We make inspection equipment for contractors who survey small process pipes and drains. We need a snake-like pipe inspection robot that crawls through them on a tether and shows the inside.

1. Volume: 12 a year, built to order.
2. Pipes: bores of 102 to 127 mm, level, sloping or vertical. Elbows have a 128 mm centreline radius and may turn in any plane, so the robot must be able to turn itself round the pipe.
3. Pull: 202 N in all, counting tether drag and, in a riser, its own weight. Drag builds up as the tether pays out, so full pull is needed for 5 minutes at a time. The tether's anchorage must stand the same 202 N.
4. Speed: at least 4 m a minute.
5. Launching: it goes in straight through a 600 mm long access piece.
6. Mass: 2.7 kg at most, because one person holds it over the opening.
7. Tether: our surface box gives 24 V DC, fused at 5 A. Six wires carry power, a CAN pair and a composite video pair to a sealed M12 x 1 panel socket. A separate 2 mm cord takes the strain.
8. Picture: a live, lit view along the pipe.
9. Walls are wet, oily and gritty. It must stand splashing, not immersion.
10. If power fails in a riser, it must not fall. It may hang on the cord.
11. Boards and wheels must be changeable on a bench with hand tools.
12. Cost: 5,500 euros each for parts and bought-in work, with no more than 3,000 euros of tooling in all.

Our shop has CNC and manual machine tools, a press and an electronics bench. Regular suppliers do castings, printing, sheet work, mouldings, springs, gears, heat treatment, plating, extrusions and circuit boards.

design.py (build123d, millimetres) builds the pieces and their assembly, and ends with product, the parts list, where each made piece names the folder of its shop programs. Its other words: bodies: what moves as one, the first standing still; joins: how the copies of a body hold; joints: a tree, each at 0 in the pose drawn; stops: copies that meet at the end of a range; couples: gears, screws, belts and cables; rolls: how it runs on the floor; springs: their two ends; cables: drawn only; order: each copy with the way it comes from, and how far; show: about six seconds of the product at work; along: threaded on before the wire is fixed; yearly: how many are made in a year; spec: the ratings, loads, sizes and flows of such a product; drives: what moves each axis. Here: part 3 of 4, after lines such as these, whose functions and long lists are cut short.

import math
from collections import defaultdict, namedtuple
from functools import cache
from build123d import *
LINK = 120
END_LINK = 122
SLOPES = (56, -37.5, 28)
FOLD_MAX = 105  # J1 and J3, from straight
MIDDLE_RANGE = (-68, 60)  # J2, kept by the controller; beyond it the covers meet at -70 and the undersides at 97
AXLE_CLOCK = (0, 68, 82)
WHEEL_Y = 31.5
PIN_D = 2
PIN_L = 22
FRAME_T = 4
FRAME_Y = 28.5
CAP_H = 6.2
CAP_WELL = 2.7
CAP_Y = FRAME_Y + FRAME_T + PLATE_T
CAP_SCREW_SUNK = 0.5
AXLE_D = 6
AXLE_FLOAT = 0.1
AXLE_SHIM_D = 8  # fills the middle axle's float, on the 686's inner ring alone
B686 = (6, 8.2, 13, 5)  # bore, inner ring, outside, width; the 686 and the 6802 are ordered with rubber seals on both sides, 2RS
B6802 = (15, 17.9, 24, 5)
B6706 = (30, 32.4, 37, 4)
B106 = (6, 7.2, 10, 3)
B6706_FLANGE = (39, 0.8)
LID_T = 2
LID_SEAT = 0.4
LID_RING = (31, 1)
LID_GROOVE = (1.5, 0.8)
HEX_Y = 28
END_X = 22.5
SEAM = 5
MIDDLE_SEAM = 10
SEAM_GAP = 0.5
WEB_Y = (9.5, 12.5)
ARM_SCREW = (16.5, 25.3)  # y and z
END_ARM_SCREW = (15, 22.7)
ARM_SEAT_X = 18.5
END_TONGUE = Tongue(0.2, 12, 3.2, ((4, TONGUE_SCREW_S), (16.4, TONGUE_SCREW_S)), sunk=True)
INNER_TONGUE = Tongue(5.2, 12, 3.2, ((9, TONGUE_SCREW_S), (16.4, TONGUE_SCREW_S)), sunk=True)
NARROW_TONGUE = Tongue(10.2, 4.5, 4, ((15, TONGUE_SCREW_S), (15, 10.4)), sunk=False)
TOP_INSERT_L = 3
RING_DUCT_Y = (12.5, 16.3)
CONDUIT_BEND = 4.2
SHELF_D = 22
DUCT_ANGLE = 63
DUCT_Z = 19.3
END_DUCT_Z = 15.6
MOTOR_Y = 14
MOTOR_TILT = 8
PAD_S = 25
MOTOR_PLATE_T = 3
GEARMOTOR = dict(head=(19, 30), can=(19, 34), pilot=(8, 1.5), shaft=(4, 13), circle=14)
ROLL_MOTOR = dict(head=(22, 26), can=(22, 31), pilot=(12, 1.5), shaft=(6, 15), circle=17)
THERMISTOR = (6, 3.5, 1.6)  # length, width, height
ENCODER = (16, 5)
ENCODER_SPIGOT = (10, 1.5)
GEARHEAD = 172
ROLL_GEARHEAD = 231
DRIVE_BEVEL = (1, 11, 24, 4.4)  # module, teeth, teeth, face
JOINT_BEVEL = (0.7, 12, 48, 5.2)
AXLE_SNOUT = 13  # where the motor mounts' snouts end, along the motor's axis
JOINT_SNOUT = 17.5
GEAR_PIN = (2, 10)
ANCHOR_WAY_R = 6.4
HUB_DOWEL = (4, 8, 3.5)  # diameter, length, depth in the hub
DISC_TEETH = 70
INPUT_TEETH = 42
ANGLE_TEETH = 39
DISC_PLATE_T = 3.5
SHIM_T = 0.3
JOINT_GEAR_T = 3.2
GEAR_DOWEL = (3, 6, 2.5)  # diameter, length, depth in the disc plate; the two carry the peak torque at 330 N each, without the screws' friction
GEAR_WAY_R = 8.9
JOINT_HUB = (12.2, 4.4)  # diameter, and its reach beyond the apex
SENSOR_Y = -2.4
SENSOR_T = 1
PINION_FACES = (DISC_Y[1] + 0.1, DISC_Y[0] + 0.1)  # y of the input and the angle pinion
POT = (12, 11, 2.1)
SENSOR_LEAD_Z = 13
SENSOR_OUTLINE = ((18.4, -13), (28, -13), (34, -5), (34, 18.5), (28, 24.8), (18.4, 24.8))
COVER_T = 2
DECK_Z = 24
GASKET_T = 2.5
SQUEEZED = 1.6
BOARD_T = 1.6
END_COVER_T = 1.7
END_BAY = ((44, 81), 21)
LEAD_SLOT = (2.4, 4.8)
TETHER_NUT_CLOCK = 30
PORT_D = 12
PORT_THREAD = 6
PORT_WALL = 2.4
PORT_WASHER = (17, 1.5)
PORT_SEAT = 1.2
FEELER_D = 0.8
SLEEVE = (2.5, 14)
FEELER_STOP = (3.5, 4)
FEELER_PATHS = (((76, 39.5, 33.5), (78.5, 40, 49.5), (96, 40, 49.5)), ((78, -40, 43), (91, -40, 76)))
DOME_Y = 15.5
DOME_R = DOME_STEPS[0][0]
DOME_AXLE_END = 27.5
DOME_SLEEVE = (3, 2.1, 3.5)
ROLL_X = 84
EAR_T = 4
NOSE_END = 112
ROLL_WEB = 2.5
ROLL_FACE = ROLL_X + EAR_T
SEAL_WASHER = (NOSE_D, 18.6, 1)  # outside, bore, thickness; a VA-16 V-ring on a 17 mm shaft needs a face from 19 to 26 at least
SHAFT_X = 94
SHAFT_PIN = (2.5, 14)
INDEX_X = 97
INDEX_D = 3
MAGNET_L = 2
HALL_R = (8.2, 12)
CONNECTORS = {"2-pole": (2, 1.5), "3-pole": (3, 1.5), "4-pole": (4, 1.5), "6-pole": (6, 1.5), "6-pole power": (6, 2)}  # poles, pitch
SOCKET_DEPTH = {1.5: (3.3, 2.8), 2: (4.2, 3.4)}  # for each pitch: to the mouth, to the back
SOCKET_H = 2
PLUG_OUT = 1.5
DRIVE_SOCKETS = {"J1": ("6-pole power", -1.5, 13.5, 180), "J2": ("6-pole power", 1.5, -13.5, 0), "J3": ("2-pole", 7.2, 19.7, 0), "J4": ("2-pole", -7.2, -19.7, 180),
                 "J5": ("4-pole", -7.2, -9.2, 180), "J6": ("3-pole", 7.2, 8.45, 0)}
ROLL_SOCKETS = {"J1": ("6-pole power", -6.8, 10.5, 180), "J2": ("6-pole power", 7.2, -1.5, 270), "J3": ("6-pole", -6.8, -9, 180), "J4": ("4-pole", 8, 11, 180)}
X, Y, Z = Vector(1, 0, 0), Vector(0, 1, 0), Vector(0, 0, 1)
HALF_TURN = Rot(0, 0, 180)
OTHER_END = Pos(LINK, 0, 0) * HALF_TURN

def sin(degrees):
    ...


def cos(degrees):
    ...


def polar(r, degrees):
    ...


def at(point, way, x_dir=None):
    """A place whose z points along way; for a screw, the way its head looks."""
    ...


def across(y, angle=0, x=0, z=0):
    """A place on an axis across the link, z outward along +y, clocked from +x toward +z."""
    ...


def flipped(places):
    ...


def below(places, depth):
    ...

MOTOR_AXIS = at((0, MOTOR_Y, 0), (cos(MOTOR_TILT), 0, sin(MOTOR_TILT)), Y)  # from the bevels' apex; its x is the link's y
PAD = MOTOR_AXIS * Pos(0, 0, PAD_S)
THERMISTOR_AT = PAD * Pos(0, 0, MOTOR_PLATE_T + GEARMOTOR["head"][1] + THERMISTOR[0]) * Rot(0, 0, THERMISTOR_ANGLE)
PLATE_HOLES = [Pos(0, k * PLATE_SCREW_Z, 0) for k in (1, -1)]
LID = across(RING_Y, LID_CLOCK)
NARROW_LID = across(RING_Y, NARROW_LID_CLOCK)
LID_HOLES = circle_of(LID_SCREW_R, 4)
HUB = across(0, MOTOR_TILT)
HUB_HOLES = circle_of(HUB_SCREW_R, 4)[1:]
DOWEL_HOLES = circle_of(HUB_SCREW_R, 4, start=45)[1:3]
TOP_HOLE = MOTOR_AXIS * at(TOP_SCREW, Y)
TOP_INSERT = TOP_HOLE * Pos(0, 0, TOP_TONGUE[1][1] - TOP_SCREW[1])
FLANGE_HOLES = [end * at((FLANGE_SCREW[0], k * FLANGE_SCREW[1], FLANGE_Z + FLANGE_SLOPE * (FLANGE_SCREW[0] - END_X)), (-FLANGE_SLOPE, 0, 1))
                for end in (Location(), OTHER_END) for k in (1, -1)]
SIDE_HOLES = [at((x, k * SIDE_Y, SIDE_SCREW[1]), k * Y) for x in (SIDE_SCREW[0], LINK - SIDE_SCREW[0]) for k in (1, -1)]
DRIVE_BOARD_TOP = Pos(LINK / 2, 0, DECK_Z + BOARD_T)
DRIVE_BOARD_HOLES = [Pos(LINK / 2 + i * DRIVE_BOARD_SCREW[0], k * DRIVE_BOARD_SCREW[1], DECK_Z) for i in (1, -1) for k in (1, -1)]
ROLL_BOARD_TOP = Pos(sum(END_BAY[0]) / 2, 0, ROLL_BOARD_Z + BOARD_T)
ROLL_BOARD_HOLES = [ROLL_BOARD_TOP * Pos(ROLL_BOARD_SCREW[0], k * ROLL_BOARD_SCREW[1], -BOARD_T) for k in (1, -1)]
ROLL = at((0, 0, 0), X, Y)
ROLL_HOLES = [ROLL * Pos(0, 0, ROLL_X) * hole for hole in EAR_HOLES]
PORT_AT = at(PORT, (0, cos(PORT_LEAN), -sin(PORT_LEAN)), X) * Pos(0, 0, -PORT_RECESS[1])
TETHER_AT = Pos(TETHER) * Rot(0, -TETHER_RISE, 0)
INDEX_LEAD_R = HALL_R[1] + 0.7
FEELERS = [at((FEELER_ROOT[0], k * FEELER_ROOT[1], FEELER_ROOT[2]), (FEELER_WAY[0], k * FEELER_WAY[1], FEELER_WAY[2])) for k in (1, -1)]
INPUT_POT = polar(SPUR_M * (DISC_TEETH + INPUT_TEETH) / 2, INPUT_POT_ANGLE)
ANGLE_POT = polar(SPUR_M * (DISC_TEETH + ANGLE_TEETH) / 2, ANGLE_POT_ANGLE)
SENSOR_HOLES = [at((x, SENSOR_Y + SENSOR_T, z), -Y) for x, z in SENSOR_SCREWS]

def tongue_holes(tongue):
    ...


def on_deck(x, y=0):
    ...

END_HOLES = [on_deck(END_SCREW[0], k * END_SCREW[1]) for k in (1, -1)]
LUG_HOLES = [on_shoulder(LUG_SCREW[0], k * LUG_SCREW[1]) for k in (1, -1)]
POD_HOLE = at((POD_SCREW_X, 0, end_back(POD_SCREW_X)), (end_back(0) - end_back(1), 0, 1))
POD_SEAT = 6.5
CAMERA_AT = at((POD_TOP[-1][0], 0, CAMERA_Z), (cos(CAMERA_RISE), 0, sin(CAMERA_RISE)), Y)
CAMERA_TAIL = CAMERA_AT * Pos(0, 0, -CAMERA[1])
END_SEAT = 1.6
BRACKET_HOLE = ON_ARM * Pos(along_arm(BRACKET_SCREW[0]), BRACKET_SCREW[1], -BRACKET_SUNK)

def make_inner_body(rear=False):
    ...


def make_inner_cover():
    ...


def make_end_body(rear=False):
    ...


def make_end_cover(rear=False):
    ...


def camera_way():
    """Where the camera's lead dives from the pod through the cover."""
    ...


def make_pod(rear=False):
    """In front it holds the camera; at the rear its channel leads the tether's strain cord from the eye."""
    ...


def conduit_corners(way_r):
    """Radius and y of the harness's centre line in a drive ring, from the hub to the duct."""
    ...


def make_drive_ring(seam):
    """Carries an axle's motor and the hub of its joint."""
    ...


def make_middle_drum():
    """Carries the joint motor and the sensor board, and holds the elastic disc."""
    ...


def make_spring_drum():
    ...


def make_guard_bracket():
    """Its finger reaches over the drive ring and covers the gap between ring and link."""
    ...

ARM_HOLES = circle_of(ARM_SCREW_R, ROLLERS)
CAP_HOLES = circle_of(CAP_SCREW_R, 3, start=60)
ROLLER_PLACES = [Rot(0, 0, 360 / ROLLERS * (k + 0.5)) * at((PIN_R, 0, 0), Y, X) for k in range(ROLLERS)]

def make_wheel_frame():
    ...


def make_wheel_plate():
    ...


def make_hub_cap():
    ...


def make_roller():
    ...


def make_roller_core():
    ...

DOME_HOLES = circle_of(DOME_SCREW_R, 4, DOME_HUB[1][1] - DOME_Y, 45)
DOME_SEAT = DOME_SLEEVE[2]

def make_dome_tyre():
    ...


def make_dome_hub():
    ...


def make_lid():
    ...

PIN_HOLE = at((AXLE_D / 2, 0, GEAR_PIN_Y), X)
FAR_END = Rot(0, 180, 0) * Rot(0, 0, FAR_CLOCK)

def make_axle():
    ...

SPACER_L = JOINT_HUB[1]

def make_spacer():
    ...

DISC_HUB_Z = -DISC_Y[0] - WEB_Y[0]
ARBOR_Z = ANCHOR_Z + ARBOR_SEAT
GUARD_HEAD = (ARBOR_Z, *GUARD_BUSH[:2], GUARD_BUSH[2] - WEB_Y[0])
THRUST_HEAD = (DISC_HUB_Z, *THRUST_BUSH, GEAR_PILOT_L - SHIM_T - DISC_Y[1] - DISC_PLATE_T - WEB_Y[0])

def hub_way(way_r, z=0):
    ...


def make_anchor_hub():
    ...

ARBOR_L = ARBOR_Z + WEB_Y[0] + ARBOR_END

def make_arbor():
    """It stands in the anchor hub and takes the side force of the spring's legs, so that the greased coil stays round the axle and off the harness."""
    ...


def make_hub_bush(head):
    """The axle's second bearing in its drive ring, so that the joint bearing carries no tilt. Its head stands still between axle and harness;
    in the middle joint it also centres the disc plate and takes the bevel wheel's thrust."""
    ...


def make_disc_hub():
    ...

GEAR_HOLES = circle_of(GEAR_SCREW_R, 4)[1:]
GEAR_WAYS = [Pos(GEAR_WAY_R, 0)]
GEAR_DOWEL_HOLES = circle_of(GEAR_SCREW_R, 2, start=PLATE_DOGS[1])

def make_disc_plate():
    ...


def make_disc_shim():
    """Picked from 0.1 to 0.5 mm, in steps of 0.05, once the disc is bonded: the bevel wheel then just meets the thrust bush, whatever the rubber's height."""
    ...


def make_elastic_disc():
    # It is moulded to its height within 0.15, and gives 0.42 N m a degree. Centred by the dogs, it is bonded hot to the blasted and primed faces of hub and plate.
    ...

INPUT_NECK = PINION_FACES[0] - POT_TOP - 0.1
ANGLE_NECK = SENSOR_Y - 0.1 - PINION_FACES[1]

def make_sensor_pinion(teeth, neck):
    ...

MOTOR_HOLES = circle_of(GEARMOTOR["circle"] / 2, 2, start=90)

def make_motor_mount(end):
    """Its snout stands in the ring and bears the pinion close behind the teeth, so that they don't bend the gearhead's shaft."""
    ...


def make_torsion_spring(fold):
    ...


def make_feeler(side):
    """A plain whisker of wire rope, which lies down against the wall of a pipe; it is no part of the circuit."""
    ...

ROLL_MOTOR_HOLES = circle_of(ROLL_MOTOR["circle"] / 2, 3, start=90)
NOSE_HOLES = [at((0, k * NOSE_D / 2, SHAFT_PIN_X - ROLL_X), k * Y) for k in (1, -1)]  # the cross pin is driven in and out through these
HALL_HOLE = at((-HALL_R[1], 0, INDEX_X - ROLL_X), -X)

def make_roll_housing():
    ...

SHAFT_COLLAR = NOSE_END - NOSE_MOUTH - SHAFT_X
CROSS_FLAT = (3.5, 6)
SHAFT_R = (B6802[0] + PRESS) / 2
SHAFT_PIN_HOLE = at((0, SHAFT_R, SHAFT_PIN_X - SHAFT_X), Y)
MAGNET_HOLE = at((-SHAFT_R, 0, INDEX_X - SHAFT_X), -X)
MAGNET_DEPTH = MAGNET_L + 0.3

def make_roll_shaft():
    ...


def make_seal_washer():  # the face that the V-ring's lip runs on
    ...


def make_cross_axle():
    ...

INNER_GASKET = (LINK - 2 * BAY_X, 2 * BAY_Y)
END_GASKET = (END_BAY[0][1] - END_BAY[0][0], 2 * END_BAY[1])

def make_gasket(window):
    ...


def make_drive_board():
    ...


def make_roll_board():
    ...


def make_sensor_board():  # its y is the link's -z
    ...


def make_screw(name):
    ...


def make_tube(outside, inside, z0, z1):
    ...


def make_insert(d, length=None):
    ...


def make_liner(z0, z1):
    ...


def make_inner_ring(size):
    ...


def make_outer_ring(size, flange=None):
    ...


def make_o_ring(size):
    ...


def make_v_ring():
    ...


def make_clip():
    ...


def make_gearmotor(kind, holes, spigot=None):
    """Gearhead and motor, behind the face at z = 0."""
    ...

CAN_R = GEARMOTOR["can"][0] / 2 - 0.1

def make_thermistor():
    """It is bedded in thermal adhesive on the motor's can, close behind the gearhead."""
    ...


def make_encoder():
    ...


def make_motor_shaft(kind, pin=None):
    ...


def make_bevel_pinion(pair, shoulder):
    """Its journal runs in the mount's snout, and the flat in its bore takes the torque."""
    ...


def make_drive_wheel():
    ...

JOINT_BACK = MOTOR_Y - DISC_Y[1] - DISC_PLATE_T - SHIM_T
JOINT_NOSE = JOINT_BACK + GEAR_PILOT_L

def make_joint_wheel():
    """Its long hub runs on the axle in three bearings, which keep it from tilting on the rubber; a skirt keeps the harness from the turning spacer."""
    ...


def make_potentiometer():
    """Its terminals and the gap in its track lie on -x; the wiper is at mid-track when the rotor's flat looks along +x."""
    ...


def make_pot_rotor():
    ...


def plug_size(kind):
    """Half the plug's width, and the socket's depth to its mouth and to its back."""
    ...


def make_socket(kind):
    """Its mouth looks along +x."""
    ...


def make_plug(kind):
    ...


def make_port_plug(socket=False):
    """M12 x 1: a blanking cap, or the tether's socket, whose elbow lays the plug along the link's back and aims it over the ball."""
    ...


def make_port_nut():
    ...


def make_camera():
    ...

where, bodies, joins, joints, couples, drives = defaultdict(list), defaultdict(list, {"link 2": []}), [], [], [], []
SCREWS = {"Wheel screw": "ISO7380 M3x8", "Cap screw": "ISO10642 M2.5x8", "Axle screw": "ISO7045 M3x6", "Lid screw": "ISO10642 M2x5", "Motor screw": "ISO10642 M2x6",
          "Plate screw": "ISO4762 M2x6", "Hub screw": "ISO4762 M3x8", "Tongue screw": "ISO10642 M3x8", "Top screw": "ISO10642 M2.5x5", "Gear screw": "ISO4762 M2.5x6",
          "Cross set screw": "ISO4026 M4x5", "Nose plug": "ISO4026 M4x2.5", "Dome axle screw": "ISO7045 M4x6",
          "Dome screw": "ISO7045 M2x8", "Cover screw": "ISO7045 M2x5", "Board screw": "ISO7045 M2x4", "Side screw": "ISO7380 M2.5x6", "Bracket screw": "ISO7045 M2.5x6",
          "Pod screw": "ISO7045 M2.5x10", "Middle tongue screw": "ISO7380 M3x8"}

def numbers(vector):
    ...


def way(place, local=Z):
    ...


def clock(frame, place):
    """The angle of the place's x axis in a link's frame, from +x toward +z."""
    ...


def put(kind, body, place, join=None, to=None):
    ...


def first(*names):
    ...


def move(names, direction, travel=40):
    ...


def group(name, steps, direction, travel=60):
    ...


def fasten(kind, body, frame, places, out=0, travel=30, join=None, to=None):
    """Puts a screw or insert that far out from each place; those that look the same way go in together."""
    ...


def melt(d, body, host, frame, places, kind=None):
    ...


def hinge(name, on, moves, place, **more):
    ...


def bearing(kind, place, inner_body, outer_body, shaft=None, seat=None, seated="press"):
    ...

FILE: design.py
def omni_wheel(name, axle, place):
    out = way(place)
    steps = [first(put("Wheel frame", axle, place * Pos(0, 0, FRAME_Y)))]
    for k, seat in enumerate(ROLLER_PLACES):
        roller, seat = f"{name} roller {k + 1}", place * Pos(0, 0, WHEEL_Y) * seat
        core = put("Roller core", roller, seat)
        steps += group(roller, [first(core), move(put("Roller", roller, seat, "overmould", core), way(seat), 20),
                                move(put("Roller pin", axle, seat * Pos(0, 0, -PIN_L / 2)), way(seat), 25)], out, 20)
        hinge(roller, axle, roller, seat)
    steps += [move(put("Wheel plate", axle, place * Pos(0, 0, FRAME_Y + FRAME_T)), out), *fasten("Wheel screw", axle, place, ARM_HOLES, CAP_Y),
              move(put("Hub cap", axle, place * Pos(0, 0, CAP_Y)), out), *fasten("Cap screw", axle, place, flipped(CAP_HOLES), -FRAME_Y - CAP_SCREW_SUNK)]
    floor = CAP_Y + CAP_H - CAP_WELL
    return [*group(name, steps, out, 30), move(put("Axle washer", axle, place * Pos(0, 0, floor)), out), *fasten("Axle screw", axle, place, [Location()], floor + 0.5)]


def lid(name, link, axle, ring, seat=LID):
    place = ring * seat
    plate = put("Lid", link, place)
    steps = [first(plate), move(bearing("Bearing 686", place * Pos(0, 0, LID_SEAT), axle, link, seat=plate), way(place)),
             move(put("Lid O-ring", link, place * Pos(0, 0, LID_GROOVE[1] / 2)), way(place, -Z))]
    return [*group(name, steps, way(place), 30), *fasten("Lid screw", link, place, LID_HOLES, LID_T)]


def ring_inserts(link, host, ring, tongue, seat=LID):
    return [first(host), *melt(2, link, host, ring * seat, LID_HOLES), *melt(3, link, host, ring, tongue_holes(tongue))]


def ring_screws(link, ring, screw, tongue):
    upper = fasten("Hub screw", link, ring, [at((ARM_SEAT_X, *screw), -X)]) if screw else fasten("Top screw", link, ring, [TOP_HOLE])
    return [*upper, *fasten("Tongue screw" if tongue.sunk else "Middle tongue screw", link, ring, tongue_holes(tongue), tongue.thickness)]

def motor_unit(joint, link, host, ring, kind, pair, wheel, wheel_place, side, drive_axis):
    """A gearmotor on its mount, its pinion in mesh with the wheel that lies on that side of it."""
    _, teeth, mate, _ = pair
    rotor, pad = joint + " motor", ring * PAD
    spun = ring * MOTOR_AXIS * Rot(0, 0, side * (clock(ring, wheel_place) - MOTOR_TILT) * mate / teeth + 180 / teeth)
    face = Pos(0, 0, PAD_S + MOTOR_PLATE_T) * Rot(180, 0, 0)
    case, shaft = put("Gearmotor", link, ring * MOTOR_AXIS * face), put("Gearmotor shaft", rotor, spun * face)
    pinion = put(kind + " bevel pinion", rotor, spun, "glue", shaft)  # retaining compound keeps it home on the flat
    steps = [first(case, shaft), move(put(kind + " motor mount", link, pad), way(pad, -Z)), *fasten("Motor screw", link, pad, flipped(MOTOR_HOLES)), move(pinion, way(pad, -Z))]
    hinge(rotor, link, rotor, spun)
    couples.append({"follows": rotor, "drive": joint, "ratio": side * mate / teeth * round(Vector(drive_axis).dot(Vector(way(ring, -Y)))), "between": [pinion, wheel]})
    ratio = GEARHEAD * mate / teeth
    gain = ratio * GEARHEAD_EFFICIENCY * BEVEL_EFFICIENCY
    drives.append({"joint": joint, "by": [case, shaft], "rated": round(MOTOR_NM * gain, 2), "peak": round(LIMIT_NM * gain, 1), "speed": round(MOTOR_RPM * 6 / ratio), "brake": False})
    return [*melt(2, link, host, pad, PLATE_HOLES), *group(rotor, steps, way(pad), 30), *fasten("Plate screw", link, pad, PLATE_HOLES, MOTOR_PLATE_T, 70)]


def thermistors(link, frame, rings):
    """They go on through the open bay, once the motors of those joints are in."""
    cases = {drive["joint"]: drive["by"][0] for drive in drives}
    return [move(put("Motor thermistor", link, ring * THERMISTOR_AT, "glue", cases[joint]), way(frame), 30) for joint, ring in rings.items()]


def axle_unit(number, link, host, ring, near):
    """Gives the steps for the motor, for the axle, and for the two wheels."""
    name = f"axle {number}"
    place = near if way(ring, Y)[1] < 0 else near * FAR_END
    gear_place = place * Pos(0, 0, MOTOR_Y)
    shaft, gear = put("Axle", name, place), put("Drive bevel wheel", name, gear_place)
    hinge(name, link, name, at(place.position, Y))
    steps = [first(shaft), move(gear, way(place)), *fasten("Gear pin", name, place, [PIN_HOLE], (GEAR_PIN[1] - AXLE_D) / 2, join="press", to=shaft)]
    return (motor_unit(name, link, host, ring, "Drive", DRIVE_BEVEL, gear, gear_place, 1, Y), group(name, steps, way(place), 70),
            [*omni_wheel(f"near wheel {number}", name, near), *omni_wheel(f"far wheel {number}", name, near * FAR_END)])


def hub_screws(link, ring):
    return fasten("Hub screw", link, ring * HUB, HUB_HOLES, WEB_Y[1])


def hub_parts(link, hub, place, bush, way_r):
    """A hub with its bush, the liner of the harness's way, and its two dowels."""
    return [first(hub), move(put(bush, link, place, "glue", hub), way(place, -Z)), move(put("Hub liner", link, place * hub_way(way_r), "glue", hub), way(place)),
            *fasten("Hub dowel", link, place, DOWEL_HOLES, -HUB_DOWEL[2], 12, "press", hub)]


def anchor_unit(link, end_link, ring, drum):
    """The hub, arbor and joint bearing on a drive ring. The bearing's own lips seal the seam, which is packed with grease: no other seal brakes the spring."""
    place = ring * HUB * Pos(0, 0, WEB_Y[0])
    hub = put("Anchor hub", link, place)
    rings = bearing("Joint bearing", ring * across(SEAM - SEAM_GAP - B6706[3]), link, end_link, hub, drum)
    steps = [*hub_parts(link, hub, place, "Guard bush", ANCHOR_WAY_R), move(put("Spring arbor", link, place * Pos(0, 0, ARBOR_Z - ARBOR_L), "glue", hub), way(place, -Z))]
    return [*group(end_link + " hub", steps, way(ring, -Y), 40), *hub_screws(link, ring), move(rings, way(ring, -Y))]


def board_unit(kind, link, top, sockets, idle=()):
    """Gives the steps that put the board in with its sockets, and those that push the plugs home, once it is screwed down."""
    board = put(kind, link, top * Rot(180, 0, 0))
    steps, plugs = [first(board)], []
    for ref, (connector, x, y, angle) in sockets.items():
        seat = top * Pos(x, y) * Rot(0, 0, angle)
        steps.append(move(put("Socket " + connector, link, seat, "solder", board), way(top), 10))
        if ref not in idle:
            plugs.append({"put": [put("Plug " + connector, link, seat)], "path": [numbers(Vector(way(seat, X)) * (plug_size(connector)[1] + 1.2)), numbers(Vector(way(top)) * 25)]})
    return group(link + " board", steps, way(top), 30), plugs


def inner_link(link, kind, frame, middle_ring, spring_ring, idle):
    """Gives the body with its inserts, and the steps that close it."""
    body = put(kind, link, frame)
    start = [first(body), *melt(2, link, body, frame, below(FLANGE_HOLES, COVER_T) + DRIVE_BOARD_HOLES), *melt(2.5, link, body, frame, below(SIDE_HOLES, COVER_T)),
             *melt(3, link, body, middle_ring, [at((END_X, *ARM_SCREW), -X)]), *melt(2.5, link, body, spring_ring, [TOP_INSERT], "Short insert")]
    middle = frame * Pos(LINK / 2, 0, DECK_Z)
    board, plugs = board_unit("Drive board", link, frame * DRIVE_BOARD_TOP, DRIVE_SOCKETS, idle)
    close = [*board, *fasten("Board screw", link, frame, DRIVE_BOARD_HOLES, BOARD_T), *plugs,
             move(put("Inner gasket", link, middle * Pos(0, 0, (SQUEEZED - GASKET_T) / 2)), way(frame), 20),
             move(put("Inner cover", link, frame), way(frame), 32), *fasten("Cover screw", link, frame, FLANGE_HOLES, travel=10), *fasten("Side screw", link, frame, SIDE_HOLES)]
    return start, close


def dome(name, fork, place):
    seat = place * Pos(0, 0, DOME_Y)
    hub = put("Dome hub", name, seat)
    tyre = put("Dome tyre", name, seat)
    steps = [first(hub), move(bearing("Bearing 686", seat, fork, name, seat=hub), way(place, -Z)),
             move(bearing("Bearing 686", place * Pos(0, 0, DOME_AXLE_END - B686[3]), fork, name, seat=hub), way(place)),
             move(tyre, way(place)), *fasten("Dome sleeve", name, seat, DOME_HOLES), *fasten("Dome screw", name, seat, DOME_HOLES, DOME_SEAT)]
    hinge(name, fork, name, at(place.position, Y))
    return [*group(name, steps, way(place), 30), *fasten("Dome axle screw", fork, place, [Location()], DOME_AXLE_END)]


def roll_unit(end, link, frame):
    fork, axis = end + " fork", frame * ROLL
    on_axis = lambda x: axis * Pos(0, 0, x)
    ahead = way(axis)
    housing, shaft = put("Roll housing", link, on_axis(ROLL_X)), put("Roll shaft", fork, on_axis(SHAFT_X))
    motor = [put("Roll gearmotor", link, on_axis(ROLL_FACE)), put("Roll gearmotor shaft", fork, on_axis(ROLL_FACE))]
    encoder = put("Roll encoder", link, on_axis(ROLL_FACE - ROLL_MOTOR["head"][1] - ROLL_MOTOR["can"][1]), "press", motor[0])
    # The bearings are pressed on to the loose shaft by their inner rings, and then slide into the housing with it: no force crosses their balls
    rings = [bearing("Bearing 6802", on_axis(SHAFT_X + SHAFT_COLLAR - k * B6802[3]), fork, link, shaft, housing, "glue") for k in (1, 2)]
    spindle = [first(shaft), *[move(pair, way(axis, -Z)) for pair in rings], *fasten("Index magnet", fork, on_axis(SHAFT_X), [MAGNET_HOLE], -MAGNET_DEPTH, 10, "glue", shaft)]
    steps = [first(housing), move(motor, way(axis, -Z)), move(encoder, way(axis, -Z)), *fasten("Plate screw", link, on_axis(ROLL_FACE + ROLL_WEB), ROLL_MOTOR_HOLES),
             *group(end + " roll shaft", spindle, ahead, 40), move(put("Seal washer", link, on_axis(NOSE_END), "glue", housing), ahead),
             *fasten("Shaft pin", fork, on_axis(SHAFT_X), [SHAFT_PIN_HOLE], SHAFT_PIN[1] / 2 - SHAFT_R, join="press", to=shaft),
             *fasten("Nose plug", link, on_axis(ROLL_X), NOSE_HOLES), *fasten("Hall switch", link, on_axis(ROLL_X), [HALL_HOLE], travel=10, join="glue", to=housing),
             move(put("V-ring", fork, on_axis(NOSE_END + SEAL_WASHER[2]), "press", shaft), ahead)]
    hinge(end + " roll", link, fork, axis)
    gain = ROLL_GEARHEAD * GEARHEAD_EFFICIENCY
    drives.append({"joint": end + " roll", "by": motor, "rated": round(ROLL_NM * gain, 1), "peak": round(ROLL_LIMIT_NM * gain, 1), "speed": round(MOTOR_RPM * 6 / ROLL_GEARHEAD), "brake": False})
    centre = frame * Pos(END_LINK, 0, 0)
    level = Pos(centre.position)
    return [*group(end + " roll unit", steps, ahead, 80), *fasten("Hub screw", link, frame, ROLL_HOLES, EAR_T, 50),
            move(put("Cross axle", fork, centre * across(0)), way(frame, Y)), *fasten("Cross set screw", fork, on_axis(END_LINK + CROSS_FLAT[0] + 5), [Location()]),
            *dome(end + " near dome", fork, level * HALF_TURN * across(0)), *dome(end + " far dome", fork, level * across(0))]


def end_link(end, link, frame, body, drum):
    """Gives the steps that build the link aside, and those that finish it on the robot."""
    front = end == "front"
    port = frame * (PORT_AT if front else TETHER_AT)
    cover, plug = put(end.capitalize() + " end cover", link, frame), put("Port cap" if front else "Tether socket", link, port)
    nut = put("Port nut", link, port * Pos(0, 0, -PORT_WALL) * Rot(0, 0, 0 if front else TETHER_NUT_CLOCK))
    fit_port = group(end + " port", [first(plug), move(put("Port washer", link, port), way(port, -Z))], way(port), 20)
    build = [first(body), *melt(2, link, body, frame, END_HOLES + ROLL_BOARD_HOLES), *melt(2.5, link, body, frame, LUG_HOLES),
             *melt(3, link, body, frame, [*ROLL_HOLES, at((END_X, *END_ARM_SCREW), -X)])]
    top = [first(cover), *melt(2.5, link, cover, frame, [POD_HOLE])]
    if front:
        build += [{"put": [nut], "path": [numbers(Vector(way(port, -Z)) * 14), numbers(Vector(way(frame, X)) * 14), numbers(Vector(way(frame)) * 45)]}, *fit_port]
    else:
        top += [move(nut, way(port, -Z), 10), *fit_port]
    build += [*roll_unit(end, link, frame), *group(end + " drum", [*ring_inserts(link, drum, frame, END_TONGUE), *melt(2.5, link, drum, frame, [BRACKET_HOLE])], way(frame, -X), 20),
              *ring_screws(link, frame, END_ARM_SCREW, END_TONGUE)]
    bracket = put(end.capitalize() + " guard bracket", link, frame)
    pod = put("Camera pod" if front else "Cord guide", link, frame)
    top += [move(pod, way(frame)), *fasten("Pod screw", link, frame, [POD_HOLE], POD_SEAT)]
    if front:
        top += fasten("Camera", link, frame, [CAMERA_AT], join="glue", to=pod)
    board, plugs = board_unit("Roll board", link, frame * ROLL_BOARD_TOP, ROLL_SOCKETS, ["J2" if front else "J4"])
    finish = [move(bracket, way(frame), 20), *fasten("Bracket screw", link, frame, [BRACKET_HOLE], 2),
              *board, *fasten("Board screw", link, frame, ROLL_BOARD_HOLES, BOARD_T), *plugs,
              move(put("End gasket", link, frame * on_deck(sum(END_BAY[0]) / 2) * Pos(0, 0, -(SQUEEZED + GASKET_T) / 2)), way(frame), 20),
              *group(end + " cover", top, way(frame), 25), *fasten("Cover screw", link, frame, END_HOLES, END_SEAT),
              *fasten("Side screw", link, frame, LUG_HOLES, END_COVER_T)]
    for side, kind in enumerate(("Hooked feeler", "Long feeler") if front else ()):
        sleeve = put("Feeler sleeve", link, frame * FEELERS[side], "glue", body)
        out, rope = way(frame * FEELERS[side]), put(kind, link, frame, "crimp", sleeve)
        steps = [first(sleeve), move(rope, out, 15)]
        if side == 0:
            steps += fasten("Feeler stop", link, frame, [at(FEELER_PATHS[0][-1], X)], travel=10, join="crimp", to=rope)
        finish += group(kind, steps, out, 15)
    return build, finish


def sensor_unit(drum, frame, disc_plate, plate_place, disc_hub, hub_place):
    """Timing: the hub's mark is set to the drum's, which is the straight joint, and the board is slid in with both pinions' marks along the link.
    Both wipers are then at mid-track within half a tooth, and keep 20 degrees or more from its ends over the joint's range and the disc's twist."""
    board = put("Sensor board", "link 3", frame * across(SENSOR_Y))
    steps, pinions = [first(board)], []
    for name, (x, z), teeth, neck, side, gear, gear_place in (("input", INPUT_POT, INPUT_TEETH, INPUT_NECK, 1, disc_plate, plate_place),
                                                              ("angle", ANGLE_POT, ANGLE_TEETH, ANGLE_NECK, -1, disc_hub, hub_place)):
        body, line = name + " sensor", math.degrees(math.atan2(z, x))
        in_mesh = line + 180 + ((line - clock(frame, gear_place)) * DISC_TEETH - 180) / teeth
        timed, tooth = -MIDDLE_FOLD * DISC_TEETH / teeth, 360 / teeth
        spin = in_mesh + tooth * round((timed - in_mesh) / tooth)
        seat = SENSOR_Y + SENSOR_T
        place = frame * at((x, PINION_FACES[side < 0], z), -side * Y, (cos(spin), 0, sin(spin)))
        pinion = put(name.capitalize() + " pinion", body, place)
        clip = place * Pos(0, 0, neck + SENSOR_T + POT[2] + 0.22) * Rot(0, 0, 90)
        steps += [move([put("Potentiometer", "link 3", frame * across(seat, 0, x, z), "solder", board), put("Potentiometer rotor", body, frame * across(seat, spin, x, z))], way(frame, Y), 10)]
        pinions += [move(pinion, way(place, -Z), 15), move(put("Pinion clip", body, clip, "snap", pinion), way(clip, -X), 6)]
        hinge(body, "link 3", body, at(place.position, Y))
        couples.append({"follows": body, "drive": "middle joint", "ratio": DISC_TEETH / teeth, "between": [pinion, gear]})
    return [*melt(2, "link 3", drum, frame, SENSOR_HOLES), *group("sensor board", steps + pinions, way(frame, X), 20), *fasten("Board screw", "link 3", frame, SENSOR_HOLES, SENSOR_T)]


def along(joint, length, slope):
    return joint[0] + length * cos(slope), joint[1] + length * sin(slope)


def link_frame(joint, slope):
    return Location((joint[0], 0, joint[1]), (0, -slope, 0))


# The motors, running on and at their drivers' limit; the drives are rated after the gears' losses.
# The 19 mm gearheads then give 1.12 and 1.69 N m, the 22 mm ones 2.3 and 2.7 N m: all within their ratings.
LIMIT_AMPS = 0.77
MOTOR_NM = 0.01
LIMIT_NM = 0.0196 * LIMIT_AMPS
MOTOR_RPM = 9650
ROLL_NM = 0.0154
ROLL_LIMIT_NM = 0.023 * LIMIT_AMPS
GEARHEAD_EFFICIENCY = 0.65
BEVEL_EFFICIENCY = 0.85
J2 = (0, DOME_R + END_LINK * sin(SLOPES[0]) + LINK * sin(SLOPES[1]))
J1 = along(J2, -LINK, SLOPES[1])
J3 = along(J2, LINK, SLOPES[2])
REAR_SLOPE = -math.degrees(math.asin((J3[1] - DOME_R) / END_LINK))
FRONT_FOLD = SLOPES[0] - SLOPES[1]
MIDDLE_FOLD = SLOPES[1] - SLOPES[2]
REAR_FOLD = SLOPES[2] - REAR_SLOPE
LINK_1 = link_frame(J1, SLOPES[0]) * HALF_TURN
LINK_2 = link_frame(J1, SLOPES[1])
LINK_3 = link_frame(J2, SLOPES[2])
LINK_4 = link_frame(J3, REAR_SLOPE)
MIDDLE_RING = LINK_2 * OTHER_END
REAR_RING = LINK_3 * OTHER_END
NEAR = [at((x, 0, z), -Y, (cos(angle), 0, sin(angle))) for (x, z), angle in zip((J1, J2, J3), AXLE_CLOCK)]

# The three joints: a positive turn folds toward the belly
hinge("front joint", "link 2", "link 1", at(LINK_2.position, -Y), range=[-FRONT_FOLD, FOLD_MAX - FRONT_FOLD], lifted=True)
hinge("middle joint", "link 2", "link 3", at(LINK_3.position, Y), range=[v - MIDDLE_FOLD for v in MIDDLE_RANGE])
hinge("rear joint", "link 3", "link 4", at(LINK_4.position, Y), range=[-REAR_FOLD, FOLD_MAX - REAR_FOLD], lifted=True)

start_2, close_2 = inner_link("link 2", "Front inner body", LINK_2, MIDDLE_RING, LINK_2, ["J5"])
start_3, close_3 = inner_link("link 3", "Rear inner body", LINK_3, LINK_3, REAR_RING, [])
front_ring, middle_ring, rear_ring = put("Front drive ring", "link 2", LINK_2), put("Middle drive ring", "link 2", MIDDLE_RING), put("Rear drive ring", "link 3", REAR_RING)
front_drum, middle_drum, rear_drum = put("Front spring drum", "link 1", LINK_1), put("Middle drum", "link 3", LINK_3), put("Rear spring drum", "link 4", LINK_4)
motor_1, axle_1, wheels_1 = axle_unit(1, "link 2", front_ring, LINK_2, NEAR[0])
motor_2, axle_2, wheels_2 = axle_unit(2, "link 2", middle_ring, MIDDLE_RING, NEAR[1])
motor_3, axle_3, wheels_3 = axle_unit(3, "link 3", rear_ring, REAR_RING, NEAR[2])
build_1, finish_1 = end_link("front", "link 1", LINK_1, put("Front end body", "link 1", LINK_1), front_drum)
build_4, finish_4 = end_link("rear", "link 4", LINK_4, put("Rear end body", "link 4", LINK_4), rear_drum)

# The motor in link 3 climbs round the bevel wheel, which turns link 2 through the elastic disc.
HUB_AT = MIDDLE_RING * HUB * Pos(0, 0, WEB_Y[0])
WHEEL_AT = MIDDLE_RING * across(-MOTOR_Y, DUCT_ANGLE)
SHIM_AT = WHEEL_AT * Pos(0, 0, JOINT_BACK)
PLATE_AT = SHIM_AT * Pos(0, 0, SHIM_T)
OUTWARD = way(LINK_3, Y)
disc_hub, joint_wheel = put("Disc hub", "link 2", HUB_AT), put("Joint bevel wheel", "link 2", WHEEL_AT)
disc = put("Elastic disc", "link 2", PLATE_AT * Pos(0, 0, DISC_PLATE_T), "glue", disc_hub)
disc_plate = put("Disc plate", "link 2", PLATE_AT, "glue", disc)
wheel_bearings = [bearing("Wheel bearing", WHEEL_AT * Pos(0, 0, z), "axle 2", "link 2", seat=joint_wheel) for z in (JOINT_NOSE - 2 * B106[3], JOINT_NOSE - B106[3], -JOINT_HUB[1])]
inner_spacer, outer_spacer = (put("Bearing spacer", "axle 2", WHEEL_AT * Pos(0, 0, z - JOINT_HUB[1])) for z in (B106[3], -SPACER_L))
wheel_steps = [first(joint_wheel), *[move(rings, way(WHEEL_AT)) for rings in wheel_bearings[:2]], move(inner_spacer, OUTWARD), move(wheel_bearings[2], OUTWARD)]
plate_steps = [first(disc_plate), *fasten("Gear dowel", "link 2", PLATE_AT, flipped(GEAR_DOWEL_HOLES), -GEAR_DOWEL[2], 12, "press", disc_plate)]
disc_steps = [*hub_parts("link 2", disc_hub, HUB_AT, "Thrust bush", GEAR_WAY_R), move(disc, OUTWARD), *group("disc plate", plate_steps, OUTWARD, 40),
              move(put("Disc shim", "link 2", SHIM_AT), OUTWARD), *group("joint wheel", wheel_steps, OUTWARD, 20),
              *fasten("Gear screw", "link 2", SHIM_AT, flipped(GEAR_HOLES), JOINT_GEAR_T),
              move(put("Wire liner", "link 2", PLATE_AT * GEAR_WAYS[0], "glue", disc_plate), OUTWARD),
              move(bearing("Joint bearing", HUB_AT * Pos(0, 0, -B6706[3]), "link 2", "link 3", disc_hub, middle_drum), way(HUB_AT))]
drum_steps = [*ring_inserts("link 3", middle_drum, LINK_3, INNER_TONGUE), *group("elastic disc", disc_steps, way(HUB_AT), 30),
              *sensor_unit(middle_drum, LINK_3, disc_plate, PLATE_AT, disc_hub, HUB_AT),
              *motor_unit("middle joint", "link 3", middle_drum, LINK_3, "Joint", JOINT_BEVEL, joint_wheel, WHEEL_AT, -1, -Y)]
# The bevel pair's thrust pushes links 2 and 3 apart, and the middle axle's hub caps hold them together. A shim under each cap is picked in steps of 0.05
# and set on with grease, so that the joint keeps only the end play of the two 686 bearings and the teeth stay in mesh
axle_shims = [move(put("Axle shim", "axle 2", end * Pos(0, 0, HEX_Y - AXLE_FLOAT)), way(end), 15) for end in (NEAR[1], NEAR[1] * FAR_END)]


def ring_unit(name, link, ring, steps, screw=None, tongue=INNER_TONGUE):
    """A ring with its motor, pushed into its link along the motor's axis."""
    return [*group(name, steps, way(ring * MOTOR_AXIS, -Z), 70), *ring_screws(link, ring, screw, tongue)]


front_spring, rear_spring = put("Front spring", "link 1", LINK_1), put("Rear spring", "link 4", LINK_4)
# The rings' faces on their links, the hubs, the motor mounts, the roll housings and the camera's and Hall switches' leads are bedded in silicone,
# and the harness's wires are threaded with their contacts crimped on, which are then clicked into the plugs; neither has a step of its own
order = [
    *start_2,
    *ring_unit("front ring", "link 2", LINK_2, [*ring_inserts("link 2", front_ring, LINK_2, INNER_TONGUE), *motor_1, *anchor_unit("link 2", "link 1", LINK_2, front_drum)]),
    *ring_unit("middle ring", "link 2", MIDDLE_RING, [*ring_inserts("link 2", middle_ring, MIDDLE_RING, NARROW_TONGUE, NARROW_LID), *motor_2], ARM_SCREW, NARROW_TONGUE),
    *group("link 3", [*start_3, *ring_unit("middle drum", "link 3", LINK_3, drum_steps, ARM_SCREW),
                      *ring_unit("rear ring", "link 3", REAR_RING, [*ring_inserts("link 3", rear_ring, REAR_RING, INNER_TONGUE), *motor_3, *anchor_unit("link 3", "link 4", REAR_RING, rear_drum)])], OUTWARD, 80),
    *hub_screws("link 2", MIDDLE_RING),
    move(front_spring, way(LINK_1, Y)), *group("link 1", build_1, way(LINK_1, Y), 80),
    move(rear_spring, way(LINK_4, Y)), *group("link 4", build_4, way(LINK_4, Y), 80),
    *axle_1, *lid("front drive lid", "link 2", "axle 1", LINK_2), *lid("front spring lid", "link 1", "axle 1", LINK_1),
    *axle_2, *lid("middle drive lid", "link 2", "axle 2", MIDDLE_RING, NARROW_LID), move(outer_spacer, OUTWARD), *lid("middle drum lid", "link 3", "axle 2", LINK_3),
    *axle_3, *lid("rear drive lid", "link 3", "axle 3", REAR_RING), *lid("rear spring lid", "link 4", "axle 3", LINK_4),
    *thermistors("link 2", LINK_2, {"axle 1": LINK_2, "axle 2": MIDDLE_RING}), *thermistors("link 3", LINK_3, {"middle joint": LINK_3, "axle 3": REAR_RING}),
    *close_2, *close_3, *finish_1, *finish_4, *wheels_1, *axle_shims, *wheels_2, *wheels_3]

# Wiring
CORE = 1.3
SIGNAL = 0.8
LEAD = 1.1
SENSE = 0.7
LOOP_Y = (15.2, 18.4)
LOOP = ((8.9, 0), (8.9, 59), (13.2, 113), (13.6, 163), (13.6, 211), (13.6, 255), (13.4, 296))  # radius, and degrees from the wheel's way
ARCH_X = (39.3, 45.8, 50.6)  # where a lead rises beside the drive board, turns down, and levels out for its plug
ARCH_Z = 32.3
# The bus in the order of its poles: net, diameter, colour, and the place in the bundle
HARNESS = (("CANH", SIGNAL, "yellow plastic", -1.06, -0.42), ("CANL", SIGNAL, "green plastic", -1.06, 0.42), ("+24V", CORE, "red plastic", 0, -0.67),
           ("GND", CORE, "black plastic", 0, 0.67), ("VIDEO_RETURN", SIGNAL, "blue plastic", 1.06, -0.42), ("VIDEO", SIGNAL, "white plastic", 1.06, 0.42))
RING_WIRE_Y = sum(RING_DUCT_Y) / 2
DRUM_WIRE_Y = 19.3


def on(link, frame, *points):
    return [(link, (frame * Pos(p)).position) for p in points]


def round_axle(r, angle, y):
    return r * cos(angle), y, r * sin(angle)


def cable(d, finish, corners, radii=()):
    """Runs straight from corner to corner, and bends at each with the radius given for it, or with a little over three diameters."""
    ways = [(b - a).normalized() for (_, a), (_, b) in zip(corners, corners[1:])]
    through, radii = [(*corners[0], ways[0])], dict(radii)
    for k, ((link, corner), before, after) in enumerate(zip(corners[1:], ways, ways[1:]), 1):
        reach = max(3.1 * d, radii.get(k, 0)) * math.tan(math.radians(before.get_angle(after)) / 2)
        through += [(link, corner - before * reach, before), (link, corner + after * reach, after)]
    through.append((*corners[-1], ways[-1]))
    return {"d": d, "finish": finish, "through": [[link, numbers(p), numbers(w)] for link, p, w in through]}


def harness(start, corners, end):
    """Six wires in a bundle along the corners; start and end give each pole's own way from its plug to the bundle."""
    line = [start(2.5)[-1], *corners, end(2.5)[-1]]
    ways = [(b - a).normalized() for (_, a), (_, b) in zip(line, line[1:])]
    side = (start(3)[0][1] - start(2)[0][1]).normalized()
    side, cables = (side - ways[0] * side.dot(ways[0])).normalized(), []
    for pole, (_, d, finish, i, k) in enumerate(HARNESS):
        offset, bundle, radii = side * i + ways[0].cross(side) * k, start(pole), {}
        for (link, corner), before, after in zip(corners, ways, ways[1:]):
            mitre, inward = before + after, (after - before * after.dot(before)).normalized()
            radii[len(bundle)] = CONDUIT_BEND - offset.dot(inward)
            shift = offset - before * offset.dot(mitre) / before.dot(mitre)
            offset = shift - after * shift.dot(after)
            bundle.append((link, corner + shift))
        cables.append(cable(d, finish, [*bundle, *reversed(end(pole))], radii))
    return cables


def plug_end(top, socket, pole, out=0):
    """Where the wire leaves that pole of the plug, counted from 0."""
    kind, x, y, angle = socket
    poles, pitch = CONNECTORS[kind]
    return (top * Pos(x, y) * Rot(0, 0, angle) * Pos(SOCKET_DEPTH[pitch][0] + PLUG_OUT + out, (pole - (poles - 1) / 2) * pitch, SOCKET_H / 2 + 0.1)).position


def knee(height, y):
    return round_axle(height / sin(DUCT_ANGLE), DUCT_ANGLE, y)


def over_edge(socket, pole):
    """From a plug on the drive board to where its lead goes down past the board's edge."""
    plug = plug_end(DRIVE_BOARD_TOP, DRIVE_SOCKETS[socket], pole)
    return [plug, Vector(ARCH_X[0], plug.Y, plug.Z)]


def drive_plug(link, ring):
    """The harness arches over the board's edge: the slack that lets the plug be drawn and the board be lifted."""
    def arch(pole):
        plug, (rise, top, level) = plug_end(DRIVE_BOARD_TOP, DRIVE_SOCKETS["J1"], pole), ARCH_X
        return on(link, ring, plug, (level, plug.Y, plug.Z), (top, plug.Y, ARCH_Z), (rise, plug.Y, ARCH_Z))
    return arch


def through_ring(link, ring, way_r):
    """From beside the board, through duct and conduit, to the hub."""
    _, (r, y), _ = conduit_corners(way_r)
    return on(link, ring, (ARCH_X[0], RING_WIRE_Y, DUCT_Z), knee(DUCT_Z, RING_WIRE_Y), round_axle(r, DUCT_ANGLE, y))


def spring_joint_harness(link, ring, end_link, drum, fold):
    """Through its own hole in the hub, then between guard bush and arbor, with a twist that the joint's range takes up."""
    twist, steps, socket = 180 + fold - 2 * DUCT_ANGLE, 3, ROLL_SOCKETS["J1"]
    top, bottom = WEB_Y[0] + ARBOR_Z - 1.5, 7.2 - DRUM_WIRE_Y
    helix = [round_axle(ANCHOR_WAY_R + 0.4 * (0 < k < steps), DUCT_ANGLE + twist * k / steps, top + (bottom - top) * k / steps) for k in range(steps + 1)]
    corners = [*through_ring(link, ring, ANCHOR_WAY_R), *on(link, ring, *helix[:2]), *on(end_link, ring, *helix[2:]),
               *on(end_link, drum, round_axle(ANCHOR_WAY_R - 0.9, DUCT_ANGLE, DRUM_WIRE_Y), knee(END_DUCT_Z, DRUM_WIRE_Y), (END_X + 7, DRUM_WIRE_Y, END_DUCT_Z), (END_BAY[0][0] - 7, socket[2] + 4, END_DUCT_Z + 1))]
    return harness(drive_plug(link, ring), corners, lambda pole: on(end_link, drum, *[plug_end(ROLL_BOARD_TOP, socket, pole, out) for out in (0, 4)]))


def middle_joint_harness():
    """Through hub, elastic disc and bevel wheel, then once round the wheel's hub, above the shelf, as a slack loop that draws in as the joint folds."""
    start = 180 + MIDDLE_FOLD - DUCT_ANGLE
    loop = [round_axle(r, start - angle, LOOP_Y[0] + (LOOP_Y[1] - LOOP_Y[0]) * angle / LOOP[-1][1]) for r, angle in LOOP]
    corners = [*through_ring("link 2", MIDDLE_RING, GEAR_WAY_R), *on("link 2", LINK_3, *loop[:3]),
               *on("link 3", LINK_3, *loop[3:], round_axle(SHELF_D / 2 - 0.5, DUCT_ANGLE, LOOP_Y[1]), knee(DUCT_Z, LOOP_Y[1]), (ARCH_X[0], LOOP_Y[1] - 0.6, DUCT_Z))]
    return harness(drive_plug("link 2", MIDDLE_RING), corners, drive_plug("link 3", LINK_3))


def motor_leads(link, ring):
    """From the motor's tags, which lie lower than the board and just past its far end."""
    rear, leads = PAD_S + MOTOR_PLATE_T + GEARMOTOR["head"][1] + GEARMOTOR["can"][1], []
    for pole, finish in enumerate(("red plastic", "black plastic")):
        way_up = [(OTHER_END * Pos(p)).position for p in over_edge("J4", pole)]
        tag = (MOTOR_AXIS * Pos(*polar(CAN_R, 40 - 20 * pole), rear - 3)).position
        leads.append(cable(LEAD, finish, on(link, ring, *way_up, (way_up[-1].X, tag.Y + 1.6, tag.Z + 2.6), tag)))
    return leads


def thermistor_leads(link, frame):
    """Two leads from each thermistor run under the drive board and rise past its far edge to their plug, whose middle contact takes both returns (AWG 32)."""
    length, _, height = THERMISTOR
    leads, rise = [], LINK - ARCH_X[0]
    for lead, pole in enumerate((0, 0.75, 1.25, 2)):
        end, side = (OTHER_END, -1) if lead < 2 else (Location(), 1)
        tag = (end * THERMISTOR_AT * Pos(CAN_R + height / 2, side * (0.5 - lead % 2) * 1.4, side * length / 2)).position
        plug = plug_end(DRIVE_BOARD_TOP, DRIVE_SOCKETS["J6"], pole)
        leads.append(cable(SENSE, "white plastic", on(link, frame, tag, (rise, plug.Y - 3.5, DUCT_Z + 0.5 * (lead % 2)), (rise, plug.Y, plug.Z), plug)))
    return leads


def roll_leads(link, frame):
    """The motor's two leads, the encoder's cable of three cores, and that of the Hall switch, which shares the encoder's supply."""
    rear, socket, r = ROLL_FACE - ROLL_MOTOR["head"][1] - ROLL_MOTOR["can"][1], ROLL_SOCKETS["J3"], ROLL_MOTOR["can"][0] / 2 - 0.1
    leads = []
    for d, finish, x, radius, pole in ((LEAD, "red plastic", rear + 4, r, 0), (LEAD, "black plastic", rear + 4, r, 1), (1.5, "grey plastic", rear - ENCODER[1] / 2, ENCODER[0] / 2, 3)):
        plug = plug_end(ROLL_BOARD_TOP, socket, pole)
        radial = Vector(0, plug.Y, plug.Z)
        leads.append(cable(d, finish, on(link, frame, X * x + radial.normalized() * radius, X * x + radial, plug)))
    plug, rise = plug_end(ROLL_BOARD_TOP, socket, 5), END_BAY[0][0] - 4
    return [*leads, cable(1.2, "grey plastic", on(link, frame, (INDEX_X, -INDEX_LEAD_R, 0), (rise, -INDEX_LEAD_R, 0), (rise, plug.Y, plug.Z), plug))]


def tether_leads():
    """A service loop round the bay, so that the cover can be laid aside before the plug is drawn."""
    leads = []
    for pole, (_, d, finish, *_) in enumerate(HARNESS):
        step, plug = (pole - 2.5) * 1.4, plug_end(ROLL_BOARD_TOP, ROLL_SOCKETS["J2"], pole)
        pin, x, y = (TETHER_AT * Pos(-3, step, -PORT_THREAD)).position, END_BAY[0][0] + 8 - step, plug.Y - 8 - step
        leads.append(cable(d, finish, on("link 4", LINK_4, pin, (pin.X - 3.5, pin.Y, pin.Z - 2.2), (x, pin.Y, 21), (x, y, 21), (plug.X, y, plug.Z + 1), plug)))
    return leads

def camera_lead():
    """Four cores: 3.3 V, 0 V, the video and its return."""
    socket, lane, tail = ROLL_SOCKETS["J4"], sum(LEAD_SLOT) / 2, (CAMERA_TAIL * Pos(1, 0.5)).position
    dive, (turning, plug) = [(camera_way() * Pos(0, 0, s)).position for s in (-1.5, -23)], [plug_end(ROLL_BOARD_TOP, socket, 1.5, out) for out in (3, 0)]
    return cable(1.4, "grey plastic", on("link 1", LINK_1, tail, (tail.X - 4.5, lane, tail.Z + 0.6), *dive, (dive[1].X, plug.Y + 5, 21), (turning.X - 4, plug.Y, 19.5), turning, plug))


def sensor_lead():
    edge, way_up = Vector(SENSOR_OUTLINE[2][0], SENSOR_Y + SENSOR_T / 2, SENSOR_LEAD_Z), over_edge("J5", 1.5)
    return cable(1.3, "grey plastic", on("link 3", LINK_3, *way_up, (way_up[-1].X, edge.Y, edge.Z), edge))


def copies(kind, piece):
    return [place * piece for place in where[kind]]


if __name__ == "__main__":
    assembly = Compound(children=[
        *copies("Front inner body", make_inner_body()),  # Front inner body
        *copies("Rear inner body", make_inner_body(rear=True)),  # Rear inner body
        *copies("Inner cover", make_inner_cover()),  # Inner cover
        *copies("Front end body", make_end_body()),  # Front end body
        *copies("Rear end body", make_end_body(rear=True)),  # Rear end body
        *copies("Front end cover", make_end_cover()),  # Front end cover
        *copies("Rear end cover", make_end_cover(rear=True)),  # Rear end cover
        *copies("Cord guide", make_pod(rear=True)),  # Cord guide
        *copies("Camera pod", make_pod()),  # Camera pod
        *copies("Front drive ring", make_drive_ring(SEAM)),  # Front drive ring
        *copies("Rear drive ring", make_drive_ring(SEAM)),  # Rear drive ring
        *copies("Middle drive ring", make_drive_ring(MIDDLE_SEAM)),  # Middle drive ring
        *copies("Middle drum", make_middle_drum()),  # Middle drum
        *copies("Front spring drum", make_spring_drum()),  # Front spring drum
        *copies("Rear spring drum", make_spring_drum()),  # Rear spring drum
        *copies("Front guard bracket", make_guard_bracket()),  # Front guard bracket
        *copies("Rear guard bracket", make_guard_bracket()),  # Rear guard bracket
        *copies("Wheel frame", make_wheel_frame()),  # Wheel frame
        *copies("Wheel plate", make_wheel_plate()),  # Wheel plate
        *copies("Hub cap", make_hub_cap()),  # Hub cap
        *copies("Roller", make_roller()),  # Roller
        *copies("Roller core", make_roller_core()),  # Roller core
        *copies("Dome tyre", make_dome_tyre()),  # Dome tyre
        *copies("Dome hub", make_dome_hub()),  # Dome hub
        *copies("Lid", make_lid()),  # Lid
        *copies("Axle", make_axle()),  # Axle
        *copies("Guard bush", make_hub_bush(GUARD_HEAD)),  # Guard bush
        *copies("Spring arbor", make_arbor()),  # Spring arbor
        *copies("Thrust bush", make_hub_bush(THRUST_HEAD)),  # Thrust bush
        *copies("Bearing spacer", make_spacer()),  # Bearing spacer
        *copies("Anchor hub", make_anchor_hub()),  # Anchor hub
        *copies("Disc hub", make_disc_hub()),  # Disc hub
        *copies("Disc plate", make_disc_plate()),  # Disc plate
        *copies("Disc shim", make_disc_shim()),  # Disc shim
        *copies("Elastic disc", make_elastic_disc()),  # Elastic disc
        *copies("Input pinion", make_sensor_pinion(INPUT_TEETH, INPUT_NECK)),  # Input pinion
        *copies("Angle pinion", make_sensor_pinion(ANGLE_TEETH, ANGLE_NECK)),  # Angle pinion
        *copies("Drive motor mount", make_motor_mount(AXLE_SNOUT)),  # Drive motor mount
        *copies("Joint motor mount", make_motor_mount(JOINT_SNOUT)),  # Joint motor mount
        *copies("Front spring", make_torsion_spring(FRONT_FOLD)),  # Front spring
        *copies("Rear spring", make_torsion_spring(REAR_FOLD)),  # Rear spring
        *copies("Seal washer", make_seal_washer()),  # Seal washer
        *copies("Roll housing", make_roll_housing()),  # Roll housing
        *copies("Roll shaft", make_roll_shaft()),  # Roll shaft
        *copies("Cross axle", make_cross_axle()),  # Cross axle
        *copies("Inner gasket", make_gasket(INNER_GASKET)),  # Inner gasket
        *copies("End gasket", make_gasket(END_GASKET)),  # End gasket
        *copies("Drive board", make_drive_board()),  # Drive board
        *copies("Roll board", make_roll_board()),  # Roll board
        *copies("Sensor board", make_sensor_board()),  # Sensor board
        *copies("Gearmotor", make_gearmotor(GEARMOTOR, MOTOR_HOLES)),  # Gearmotor
        *copies("Gearmotor shaft", make_motor_shaft(GEARMOTOR)),  # Gearmotor shaft
        *copies("Motor thermistor", make_thermistor()),  # Motor thermistor
        *copies("Roll gearmotor", make_gearmotor(ROLL_MOTOR, ROLL_MOTOR_HOLES, ENCODER_SPIGOT)),  # Roll gearmotor
        *copies("Roll gearmotor shaft", make_motor_shaft(ROLL_MOTOR, SHAFT_PIN)),  # Roll gearmotor shaft
        *copies("Roll encoder", make_encoder()),  # Roll encoder
        *copies("Drive bevel pinion", make_bevel_pinion(DRIVE_BEVEL, AXLE_SNOUT)),  # Drive bevel pinion
        *copies("Drive bevel wheel", make_drive_wheel()),  # Drive bevel wheel
        *copies("Joint bevel pinion", make_bevel_pinion(JOINT_BEVEL, JOINT_SNOUT)),  # Joint bevel pinion
        *copies("Joint bevel wheel", make_joint_wheel()),  # Joint bevel wheel
        *copies("Bearing 686 inner ring", make_inner_ring(B686)),  # Bearing 686 inner ring
        *copies("Bearing 686 outer ring", make_outer_ring(B686)),  # Bearing 686 outer ring
        *copies("Bearing 6802 inner ring", make_inner_ring(B6802)),  # Bearing 6802 inner ring
        *copies("Bearing 6802 outer ring", make_outer_ring(B6802)),  # Bearing 6802 outer ring
        *copies("Joint bearing inner ring", make_inner_ring(B6706)),  # Joint bearing inner ring
        *copies("Joint bearing outer ring", make_outer_ring(B6706, B6706_FLANGE)),  # Joint bearing outer ring
        *copies("Wheel bearing inner ring", make_inner_ring(B106)),  # Wheel bearing inner ring
        *copies("Wheel bearing outer ring", make_outer_ring(B106)),  # Wheel bearing outer ring
        *copies("Lid O-ring", make_o_ring(LID_RING)),  # Lid O-ring
        *copies("Port washer", make_tube(PORT_WASHER[0], PORT_D, 0, PORT_WASHER[1])),  # Port washer
        *copies("Wire liner", make_liner(-JOINT_GEAR_T - SHIM_T, DISC_PLATE_T)),  # Wire liner
        *copies("Hub liner", make_liner(DISC_HUB_Z, 0)),  # Hub liner
        *copies("Gear pin", make_tube(GEAR_PIN[0], 1.2, -GEAR_PIN[1], 0)),  # Gear pin
        *copies("Shaft pin", make_tube(SHAFT_PIN[0], 1.5, -SHAFT_PIN[1], 0)),  # Shaft pin
        *copies("Hub dowel", make_tube(HUB_DOWEL[0], 0, 0, HUB_DOWEL[1])),  # Hub dowel
        *copies("Gear dowel", make_tube(GEAR_DOWEL[0], 0, 0, GEAR_DOWEL[1])),  # Gear dowel
        *copies("Index magnet", make_tube(INDEX_D - 0.05, 0, 0, MAGNET_L)),  # Index magnet
        *copies("Hall switch", make_tube(INDEX_D - 0.05, 0, HALL_R[0] - HALL_R[1], 0)),  # Hall switch
        *copies("Feeler stop", make_tube(FEELER_STOP[0], FEELER_D, -FEELER_STOP[1], 0)),  # Feeler stop
        *copies("Dome sleeve", make_tube(DOME_SLEEVE[0], DOME_SLEEVE[1], 0, DOME_SLEEVE[2])),  # Dome sleeve
        *copies("Hooked feeler", make_feeler(0)),  # Hooked feeler
        *copies("Long feeler", make_feeler(1)),  # Long feeler
        *copies("V-ring", make_v_ring()),  # V-ring
        *copies("Roller pin", make_tube(PIN_D, 0, 0, PIN_L)),  # Roller pin
        *copies("Axle washer", make_tube(7, 3.2, 0, 0.5)),  # Axle washer
        *copies("Axle shim", make_tube(AXLE_SHIM_D, AXLE_D, 0, AXLE_FLOAT)),  # Axle shim
        *copies("Pinion clip", make_clip()),  # Pinion clip
        *copies("Potentiometer", make_potentiometer()),  # Potentiometer
        *copies("Potentiometer rotor", make_pot_rotor()),  # Potentiometer rotor
        *copies("Socket 2-pole", make_socket("2-pole")),  # Socket 2-pole
        *copies("Plug 2-pole", make_plug("2-pole")),  # Plug 2-pole
        *copies("Socket 3-pole", make_socket("3-pole")),  # Socket 3-pole
        *copies("Plug 3-pole", make_plug("3-pole")),  # Plug 3-pole
        *copies("Socket 4-pole", make_socket("4-pole")),  # Socket 4-pole
        *copies("Plug 4-pole", make_plug("4-pole")),  # Plug 4-pole
        *copies("Socket 6-pole", make_socket("6-pole")),  # Socket 6-pole
        *copies("Plug 6-pole", make_plug("6-pole")),  # Plug 6-pole
        *copies("Socket 6-pole power", make_socket("6-pole power")),  # Socket 6-pole power
        *copies("Plug 6-pole power", make_plug("6-pole power")),  # Plug 6-pole power
        *copies("Port cap", make_port_plug()),  # Port cap
        *copies("Tether socket", make_port_plug(True)),  # Tether socket
        *copies("Port nut", make_port_nut()),  # Port nut
        *copies("Camera", make_camera()),  # Camera
        *copies("Feeler sleeve", make_tube(SLEEVE[0], FEELER_D, 0, SLEEVE[1])),  # Feeler sleeve
        *copies("Insert M2", make_insert(2)),  # Insert M2
        *copies("Insert M2_5", make_insert(2.5)),  # Insert M2_5
        *copies("Insert M3", make_insert(3)),  # Insert M3
        *copies("Short insert", make_insert(2.5, TOP_INSERT_L)),  # Short insert
        *copies("Wheel screw", make_screw(SCREWS["Wheel screw"])),  # Wheel screw
        *copies("Cap screw", make_screw(SCREWS["Cap screw"])),  # Cap screw
        *copies("Axle screw", make_screw(SCREWS["Axle screw"])),  # Axle screw
        *copies("Lid screw", make_screw(SCREWS["Lid screw"])),  # Lid screw
        *copies("Motor screw", make_screw(SCREWS["Motor screw"])),  # Motor screw
        *copies("Plate screw", make_screw(SCREWS["Plate screw"])),  # Plate screw
        *copies("Hub screw", make_screw(SCREWS["Hub screw"])),  # Hub screw
        *copies("Tongue screw", make_screw(SCREWS["Tongue screw"])),  # Tongue screw
        *copies("Middle tongue screw", make_screw(SCREWS["Middle tongue screw"])),  # Middle tongue screw
        *copies("Top screw", make_screw(SCREWS["Top screw"])),  # Top screw
        *copies("Gear screw", make_screw(SCREWS["Gear screw"])),  # Gear screw
        *copies("Cross set screw", make_screw(SCREWS["Cross set screw"])),  # Cross set screw
        *copies("Nose plug", make_screw(SCREWS["Nose plug"])),  # Nose plug
        *copies("Dome axle screw", make_screw(SCREWS["Dome axle screw"])),  # Dome axle screw
        *copies("Dome screw", make_screw(SCREWS["Dome screw"])),  # Dome screw
        *copies("Cover screw", make_screw(SCREWS["Cover screw"])),  # Cover screw
        *copies("Board screw", make_screw(SCREWS["Board screw"])),  # Board screw
        *copies("Side screw", make_screw(SCREWS["Side screw"])),  # Side screw
        *copies("Bracket screw", make_screw(SCREWS["Bracket screw"])),  # Bracket screw
        *copies("Pod screw", make_screw(SCREWS["Pod screw"])),  # Pod screw
    ])

GREY = "#b9bab6 plastic"
BLUE = "#222f9c plastic"
CYAN = "#14a5d6 plastic"
ALLOY = "aluminium 6061-T6"
HARD_ALLOY = "aluminium 7075-T6"
STAINLESS = "stainless steel 303"
AXLE_STEEL = "stainless steel 420"
GEAR_STEEL = "case-hardening steel 16MnCr5"
BRONZE = "phosphor bronze"
GEARMOTOR_NAME = "DC gearmotor 24 V 10 W, 19 mm motor on a 19 mm high-power planetary gearhead 172:1, 1.4 N m continuous, 2 N m briefly"
ROLL_MOTOR_NAME = "DC gearmotor 24 V 14 W, 22 mm motor on a 22 mm high-power planetary gearhead 231:1, 3 N m continuous, cross-drilled shaft"
POT_NAME = "hollow-shaft potentiometer 10k, 320 degrees, without end stops, for a 4 mm shaft with a flat"
PORT_MALE = [{"male": True, "d": PORT_D, "pitch": 1, "from": [0, 0, PORT_SEAT], "to": [0, 0, -PORT_THREAD]}]
